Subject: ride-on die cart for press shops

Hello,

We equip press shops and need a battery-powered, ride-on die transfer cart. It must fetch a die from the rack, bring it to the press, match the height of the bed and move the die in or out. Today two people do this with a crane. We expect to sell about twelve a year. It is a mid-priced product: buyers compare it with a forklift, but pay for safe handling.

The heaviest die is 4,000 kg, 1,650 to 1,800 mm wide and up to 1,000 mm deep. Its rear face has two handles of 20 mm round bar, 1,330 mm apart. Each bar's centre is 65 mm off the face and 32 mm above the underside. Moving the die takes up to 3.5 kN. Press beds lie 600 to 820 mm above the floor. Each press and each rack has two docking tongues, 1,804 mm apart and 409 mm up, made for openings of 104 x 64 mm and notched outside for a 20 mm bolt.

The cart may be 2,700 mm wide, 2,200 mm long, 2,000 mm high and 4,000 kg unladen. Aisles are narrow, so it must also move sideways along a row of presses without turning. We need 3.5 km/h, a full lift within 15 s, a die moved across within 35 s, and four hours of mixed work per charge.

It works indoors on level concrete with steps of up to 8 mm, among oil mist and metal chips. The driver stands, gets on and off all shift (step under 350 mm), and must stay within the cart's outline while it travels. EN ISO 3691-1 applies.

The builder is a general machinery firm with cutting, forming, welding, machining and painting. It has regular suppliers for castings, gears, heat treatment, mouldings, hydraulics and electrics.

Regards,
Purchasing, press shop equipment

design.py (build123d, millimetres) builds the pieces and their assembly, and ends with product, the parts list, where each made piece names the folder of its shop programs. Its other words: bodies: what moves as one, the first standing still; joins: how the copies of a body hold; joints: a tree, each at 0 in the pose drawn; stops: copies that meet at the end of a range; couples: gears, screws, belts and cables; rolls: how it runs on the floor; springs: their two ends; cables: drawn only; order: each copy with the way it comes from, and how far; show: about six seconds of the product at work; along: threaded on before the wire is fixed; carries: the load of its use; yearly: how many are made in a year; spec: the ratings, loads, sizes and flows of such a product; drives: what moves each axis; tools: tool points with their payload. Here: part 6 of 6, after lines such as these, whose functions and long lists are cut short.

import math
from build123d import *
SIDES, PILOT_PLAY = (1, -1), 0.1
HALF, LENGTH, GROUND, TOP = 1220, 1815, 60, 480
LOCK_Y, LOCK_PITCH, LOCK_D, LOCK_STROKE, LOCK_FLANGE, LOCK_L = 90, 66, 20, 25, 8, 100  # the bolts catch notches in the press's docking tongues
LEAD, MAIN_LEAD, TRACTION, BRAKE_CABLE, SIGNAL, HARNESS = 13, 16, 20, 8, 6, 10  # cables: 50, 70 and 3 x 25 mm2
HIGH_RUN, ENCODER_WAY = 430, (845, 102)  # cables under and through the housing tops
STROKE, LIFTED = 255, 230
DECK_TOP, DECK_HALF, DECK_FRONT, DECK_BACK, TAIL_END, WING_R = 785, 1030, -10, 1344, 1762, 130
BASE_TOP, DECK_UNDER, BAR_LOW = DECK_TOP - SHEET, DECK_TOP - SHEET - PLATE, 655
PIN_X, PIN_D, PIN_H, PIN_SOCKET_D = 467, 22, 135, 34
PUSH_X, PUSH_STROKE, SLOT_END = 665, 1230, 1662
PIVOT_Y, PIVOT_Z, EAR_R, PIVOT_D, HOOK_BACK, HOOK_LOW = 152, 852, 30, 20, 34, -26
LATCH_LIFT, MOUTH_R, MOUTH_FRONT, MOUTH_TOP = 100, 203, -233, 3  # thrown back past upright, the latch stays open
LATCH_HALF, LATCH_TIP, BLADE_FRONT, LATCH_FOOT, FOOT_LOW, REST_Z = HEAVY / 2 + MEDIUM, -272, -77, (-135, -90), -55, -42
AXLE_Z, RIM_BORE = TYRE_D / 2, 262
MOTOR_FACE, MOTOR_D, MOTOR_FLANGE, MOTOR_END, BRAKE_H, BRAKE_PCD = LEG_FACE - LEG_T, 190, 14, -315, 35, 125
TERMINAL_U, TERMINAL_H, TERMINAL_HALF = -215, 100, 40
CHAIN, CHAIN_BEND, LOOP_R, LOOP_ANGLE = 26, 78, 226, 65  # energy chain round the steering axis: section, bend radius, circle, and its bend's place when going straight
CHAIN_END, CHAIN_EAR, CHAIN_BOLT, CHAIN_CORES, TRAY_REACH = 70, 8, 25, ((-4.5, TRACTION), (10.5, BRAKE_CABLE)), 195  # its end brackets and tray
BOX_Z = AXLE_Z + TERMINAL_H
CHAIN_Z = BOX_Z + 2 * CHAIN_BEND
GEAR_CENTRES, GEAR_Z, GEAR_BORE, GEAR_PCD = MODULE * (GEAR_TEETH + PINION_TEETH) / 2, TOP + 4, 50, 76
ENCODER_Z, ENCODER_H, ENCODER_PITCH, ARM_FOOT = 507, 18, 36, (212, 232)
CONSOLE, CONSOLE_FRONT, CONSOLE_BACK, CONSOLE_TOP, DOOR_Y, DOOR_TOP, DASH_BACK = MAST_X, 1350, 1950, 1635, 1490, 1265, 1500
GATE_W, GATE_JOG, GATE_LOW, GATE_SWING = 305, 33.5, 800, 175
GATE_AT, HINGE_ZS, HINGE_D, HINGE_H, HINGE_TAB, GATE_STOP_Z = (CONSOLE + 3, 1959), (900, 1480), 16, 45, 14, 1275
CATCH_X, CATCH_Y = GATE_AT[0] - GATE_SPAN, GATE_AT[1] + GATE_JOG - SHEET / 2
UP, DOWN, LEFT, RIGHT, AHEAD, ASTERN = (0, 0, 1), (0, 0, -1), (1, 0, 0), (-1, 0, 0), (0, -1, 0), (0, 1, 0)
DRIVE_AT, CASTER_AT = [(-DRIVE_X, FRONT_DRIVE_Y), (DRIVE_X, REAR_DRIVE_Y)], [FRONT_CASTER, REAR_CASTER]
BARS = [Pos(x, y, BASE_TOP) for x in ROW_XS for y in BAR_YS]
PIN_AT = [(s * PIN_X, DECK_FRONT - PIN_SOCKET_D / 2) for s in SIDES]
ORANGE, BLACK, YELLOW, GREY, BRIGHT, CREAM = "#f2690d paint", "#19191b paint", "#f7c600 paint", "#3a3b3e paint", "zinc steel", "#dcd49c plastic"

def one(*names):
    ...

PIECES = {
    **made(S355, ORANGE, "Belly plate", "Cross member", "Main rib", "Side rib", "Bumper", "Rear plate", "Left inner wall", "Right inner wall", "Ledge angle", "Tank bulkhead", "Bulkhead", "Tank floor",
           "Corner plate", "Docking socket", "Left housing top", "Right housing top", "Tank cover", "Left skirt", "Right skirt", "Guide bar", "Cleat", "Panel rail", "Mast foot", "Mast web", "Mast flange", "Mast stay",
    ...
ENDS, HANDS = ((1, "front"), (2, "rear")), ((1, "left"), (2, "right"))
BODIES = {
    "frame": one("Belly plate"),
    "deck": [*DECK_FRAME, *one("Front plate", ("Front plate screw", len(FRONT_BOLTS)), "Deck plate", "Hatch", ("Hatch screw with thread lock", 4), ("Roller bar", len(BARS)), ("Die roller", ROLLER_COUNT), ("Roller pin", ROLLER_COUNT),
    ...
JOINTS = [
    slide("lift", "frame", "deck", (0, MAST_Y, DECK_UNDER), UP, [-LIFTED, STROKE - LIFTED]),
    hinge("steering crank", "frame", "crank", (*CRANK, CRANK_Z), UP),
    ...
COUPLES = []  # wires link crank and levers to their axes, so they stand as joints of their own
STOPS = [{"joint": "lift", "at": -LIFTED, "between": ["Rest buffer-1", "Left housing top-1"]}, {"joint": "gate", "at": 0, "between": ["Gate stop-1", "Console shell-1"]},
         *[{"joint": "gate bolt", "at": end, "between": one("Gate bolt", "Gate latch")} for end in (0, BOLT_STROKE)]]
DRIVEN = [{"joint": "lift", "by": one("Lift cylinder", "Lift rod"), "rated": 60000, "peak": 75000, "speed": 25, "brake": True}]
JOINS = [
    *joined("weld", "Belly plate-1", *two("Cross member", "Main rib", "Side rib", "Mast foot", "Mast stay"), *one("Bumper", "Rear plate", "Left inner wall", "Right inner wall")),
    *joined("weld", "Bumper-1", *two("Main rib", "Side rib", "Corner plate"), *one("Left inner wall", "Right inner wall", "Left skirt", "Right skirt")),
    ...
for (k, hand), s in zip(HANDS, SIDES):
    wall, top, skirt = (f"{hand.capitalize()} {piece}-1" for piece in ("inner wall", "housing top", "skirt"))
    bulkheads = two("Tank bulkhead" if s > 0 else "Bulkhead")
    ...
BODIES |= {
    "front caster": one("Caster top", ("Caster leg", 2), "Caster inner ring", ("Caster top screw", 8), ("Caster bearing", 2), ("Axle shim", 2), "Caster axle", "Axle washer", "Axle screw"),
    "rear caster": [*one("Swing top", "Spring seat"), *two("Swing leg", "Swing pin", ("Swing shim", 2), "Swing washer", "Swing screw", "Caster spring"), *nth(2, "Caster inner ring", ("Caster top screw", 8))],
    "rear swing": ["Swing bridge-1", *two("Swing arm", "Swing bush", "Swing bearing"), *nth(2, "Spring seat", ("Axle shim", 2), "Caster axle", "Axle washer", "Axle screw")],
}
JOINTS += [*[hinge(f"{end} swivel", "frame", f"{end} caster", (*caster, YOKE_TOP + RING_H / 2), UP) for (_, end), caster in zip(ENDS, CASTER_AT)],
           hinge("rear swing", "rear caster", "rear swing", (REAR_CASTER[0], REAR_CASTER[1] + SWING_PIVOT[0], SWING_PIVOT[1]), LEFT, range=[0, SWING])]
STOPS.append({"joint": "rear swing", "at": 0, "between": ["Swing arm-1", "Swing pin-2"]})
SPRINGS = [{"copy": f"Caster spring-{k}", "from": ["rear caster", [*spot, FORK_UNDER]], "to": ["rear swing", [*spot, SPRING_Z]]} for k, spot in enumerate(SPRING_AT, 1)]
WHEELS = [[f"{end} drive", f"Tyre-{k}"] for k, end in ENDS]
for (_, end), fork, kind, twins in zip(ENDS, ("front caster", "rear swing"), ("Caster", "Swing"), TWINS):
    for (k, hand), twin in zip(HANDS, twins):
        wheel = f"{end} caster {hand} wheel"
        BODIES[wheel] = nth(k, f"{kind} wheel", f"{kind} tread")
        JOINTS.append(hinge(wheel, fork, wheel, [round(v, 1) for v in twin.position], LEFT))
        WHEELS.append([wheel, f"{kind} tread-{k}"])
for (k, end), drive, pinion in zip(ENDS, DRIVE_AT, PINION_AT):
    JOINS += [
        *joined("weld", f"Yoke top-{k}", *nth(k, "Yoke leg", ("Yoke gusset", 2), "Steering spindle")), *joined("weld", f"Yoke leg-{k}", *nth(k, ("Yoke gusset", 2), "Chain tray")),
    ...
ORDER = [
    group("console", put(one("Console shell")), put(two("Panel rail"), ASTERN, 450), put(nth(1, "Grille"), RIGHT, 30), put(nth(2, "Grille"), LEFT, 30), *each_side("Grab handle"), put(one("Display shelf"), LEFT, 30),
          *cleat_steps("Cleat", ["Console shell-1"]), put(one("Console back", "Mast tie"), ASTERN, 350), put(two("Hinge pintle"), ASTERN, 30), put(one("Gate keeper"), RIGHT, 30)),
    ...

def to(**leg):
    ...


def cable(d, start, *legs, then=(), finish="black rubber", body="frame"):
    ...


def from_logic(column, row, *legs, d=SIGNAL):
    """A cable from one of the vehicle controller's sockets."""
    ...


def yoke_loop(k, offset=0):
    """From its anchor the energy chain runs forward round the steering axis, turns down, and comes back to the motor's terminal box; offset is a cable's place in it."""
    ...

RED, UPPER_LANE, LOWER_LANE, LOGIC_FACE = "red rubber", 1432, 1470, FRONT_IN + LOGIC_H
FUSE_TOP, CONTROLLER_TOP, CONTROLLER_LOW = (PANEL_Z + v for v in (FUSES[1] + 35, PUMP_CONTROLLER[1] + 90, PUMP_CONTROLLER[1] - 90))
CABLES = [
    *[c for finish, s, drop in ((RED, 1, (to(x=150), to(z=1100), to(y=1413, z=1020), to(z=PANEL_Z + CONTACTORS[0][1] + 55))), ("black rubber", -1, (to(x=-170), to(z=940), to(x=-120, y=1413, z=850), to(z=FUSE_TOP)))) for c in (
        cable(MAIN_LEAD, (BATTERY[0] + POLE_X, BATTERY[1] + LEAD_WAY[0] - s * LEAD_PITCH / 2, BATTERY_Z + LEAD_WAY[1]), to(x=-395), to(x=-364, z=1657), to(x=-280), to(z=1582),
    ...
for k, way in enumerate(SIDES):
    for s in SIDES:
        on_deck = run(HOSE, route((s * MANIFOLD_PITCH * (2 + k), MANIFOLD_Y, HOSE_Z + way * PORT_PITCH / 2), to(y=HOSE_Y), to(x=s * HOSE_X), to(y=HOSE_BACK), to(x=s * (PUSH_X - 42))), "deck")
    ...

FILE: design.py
# From anchor to terminal box the motor's three single cores and the brake's cable lie two by two in the energy chain. Its bend rolls half as far as the yoke turns, and its
# lower run lies on the yoke's tray. Its anchor is drawn as a piece, and its links as one round strand for straight ahead
for (k, end), (x, y), s in zip(ENDS, DRIVE_AT, (-1, 1)):
    way_y = y + GEAR_CENTRES + ENCODER_WAY[1]
    duct = [to(y=1690), to(x=-660), to(y=1020)] if end == "front" else [to(y=way_y)]
    for (offset, d), lane, z, riser in zip(CHAIN_CORES, (170, 135), (152, 131), (210, 180)):
        core_x = x + s * (TERMINAL_U + offset)
        CABLES.append(cable(d, (s * lane, 1413, CONTROLLER_LOW), to(z=z), *duct, to(x=x - s * riser), to(z=HIGH_RUN), to(y=y + 200), to(x=core_x, y=y + 60, z=CHAIN_Z), to(y=y - CHAIN_END),
                            then=[*yoke_loop(k, offset), [f"{end} yoke", [core_x, y - TERMINAL_HALF, BOX_Z], list(ASTERN)]]))
    CABLES += [
        {"d": CHAIN, "finish": "black plastic", "through": [["frame", [x + s * TERMINAL_U, y - CHAIN_END, CHAIN_Z], list(AHEAD)], *yoke_loop(k)]},
        from_logic(s, -2, to(y=LOWER_LANE), to(z=120), *duct, to(x=s * ENCODER_WAY[0]), *([to(z=400), to(y=way_y)] if end == "front" else []), to(z=ENCODER_Z + 13), to(y=y + 145), to(x=x - s * 17.7, y=y + 17.7)),
        cable(SIGNAL, (x + s * (TERMINAL_U - TERMINAL_HALF), y, BOX_Z + 3), to(x=x + s * (MOTOR_END - 12)), to(z=AXLE_Z + 75), body=f"{end} yoke"),
    ]

for (_, hand), s in zip(HANDS, SIDES):  # keeper chains of the retaining pins
    CABLES.append({"d": 6, "finish": BRIGHT, "through": [
        [f"{hand} pin", [s * PIN_X, PIN_AT[0][1] - 11, DECK_UNDER + 10], [0, -1, 0]], ["deck", [s * (PIN_X + 6), -62, 735], [s * 0.15, 0.05, -1]],
        ["deck", [s * (PIN_X + 55), -30, 570], [s, 0.4, 0]], ["deck", [s * (PIN_X + 92), 0, 628], [0, 0, 1]]]})

product = {
    "name": "Battery die transfer cart (rider die handler)",
    "yearly": 12,
    "pieces": PIECES,
    "bodies": BODIES,
    "joins": JOINS,
    "joints": JOINTS,
    "stops": STOPS,
    "couples": COUPLES,
    "drives": DRIVEN,
    "tools": [{"on": "Deck plate-1", "at": [0, (PIVOT_Y + PUSH_STROKE + LATCH_TIP) / 2, DECK_TOP], "payload_kg": 4000}],  # the middle of a die that stands against the drawn-back latches
    "rolls": {"along": list(AHEAD), "wheels": WHEELS},
    "springs": SPRINGS,
    "carries": [{"on": one(("Roller bar", len(BARS))), "newtons": 39240}],
    # Supply: 36 V from the battery's 300 A fuse through its plug to two contactors in series, disconnect and line, and on to the fuse block. Rails: a 160 A fuse for
    # each traction controller (85 A rated, limited to 130 A from the battery) and for the pump controller (85 A at most); 10 A, taken ahead of the contactors, for the board.
    # All together draw 260 A rated and 350 A for seconds, which plug and leads bear.
    # Each motor controller feeds its motor (three cores of 25 mm2), and its speed encoder and brake (the thin cable beside it); they share a CAN line with the vehicle controller.
    # The vehicle controller reads joystick, crank, levers, mode switch, both steering encoders, the locks' switches, and the tongue and gate sensors, and drives display,
    # both contactors, control valve, holding valve and docking locks. The board feeds it, and fans, horn, gauge and deck sensors.
    # Key on: the controllers wake and precharge; the vehicle controller proves both contactors and the pedal's relay open by their mirror contacts, and then closes the contactors.
    # Stop chain, two channels: one contact of the stop button feeds the disconnect's coil from the key, the other the line contactor's from a pulsed output, which shows up a short
    # in the lead. Either cuts traction and pump, and the brakes fall in. The vehicle controller compares both channels, and switches the low side of both coils.
    # One contact of the pedal works a force-guided relay that feeds enable and all valve coils, the other goes to the vehicle controller: released, the cart brakes by its
    # motors and then its brakes, and every axis is held. The cart travels only with its gate shut, and the deck sensors release full speed.
    # Oil: tank, pump, control valve, all in the chassis; the pump turns only as fast as the sections ask. Each steering motor has its own section, and is held by its encoder to
    # the angle that crank and mode ask; the mode changes only at rest. A steel pipe joins both cylinders behind one holding valve, so they always bear alike; it opens only
    # while the lever asks for lowering, or by its knob, and the lift section drains at rest.
    # The docking locks open while the mode switch stands at dock. Docked is a tongue seen in each socket and both bolts shut: only then do the pushers run, and the bolts take
    # their thrust. While a tongue is seen, traction is blocked unless both bolts are open, and then it only creeps.
    "cables": CABLES,  # hoses, the balance pipe, the energy chains' links and the pins' keeper chains stand among the cables
    "order": ORDER,
    "show": [
        {"move": {"lift": -LIFTED, "left pusher": PUSH_STROKE, "right pusher": PUSH_STROKE}, "seconds": 1.5},
        {"move": {"front steering": 50, "rear steering": 50, "steering crank": 360}, "seconds": 0.7},
        {"move": {"front steering": 0, "rear steering": 0, "steering crank": 0}, "seconds": 0.7},
        {"move": {"roll": 700}, "seconds": 1.2},
        {"move": {"lift": 0}, "seconds": 0.9},
        {"move": {"left pusher": 0, "right pusher": 0}, "seconds": 1.3},
        {"move": {"left latch": LATCH_LIFT, "right latch": LATCH_LIFT, "left lock": LOCK_STROKE, "right lock": LOCK_STROKE}, "seconds": 0.6},
    ],
    # The three motors are rated 8 kW together. Work draws 2 kW on average (a third of the time travelling at 4 kW, a sixth pumping at 2.5 kW, 0.25 kW always): 8 of the 9.8 usable kWh in 4 hours.
    "spec": {"grams": 3540000, "size": [2 * HALF, None, None], "volts": 36, "watts": 8000, "run_hours": 4, "use": "vehicle, indoor",
             "loads": [{"on": "Latch hook-1", "newtons": 4000, "way": list(AHEAD)}, {"on": "Retaining pin-1", "newtons": 7500, "way": list(AHEAD), "at": [*PIN_AT[0], DECK_TOP + 26]},
                       {"on": "Gate-1", "newtons": 900, "way": list(ASTERN), "at": [GATE_AT[0] + 133 - GATE_W, CATCH_Y, CONSOLE_TOP - 138]}]},
}
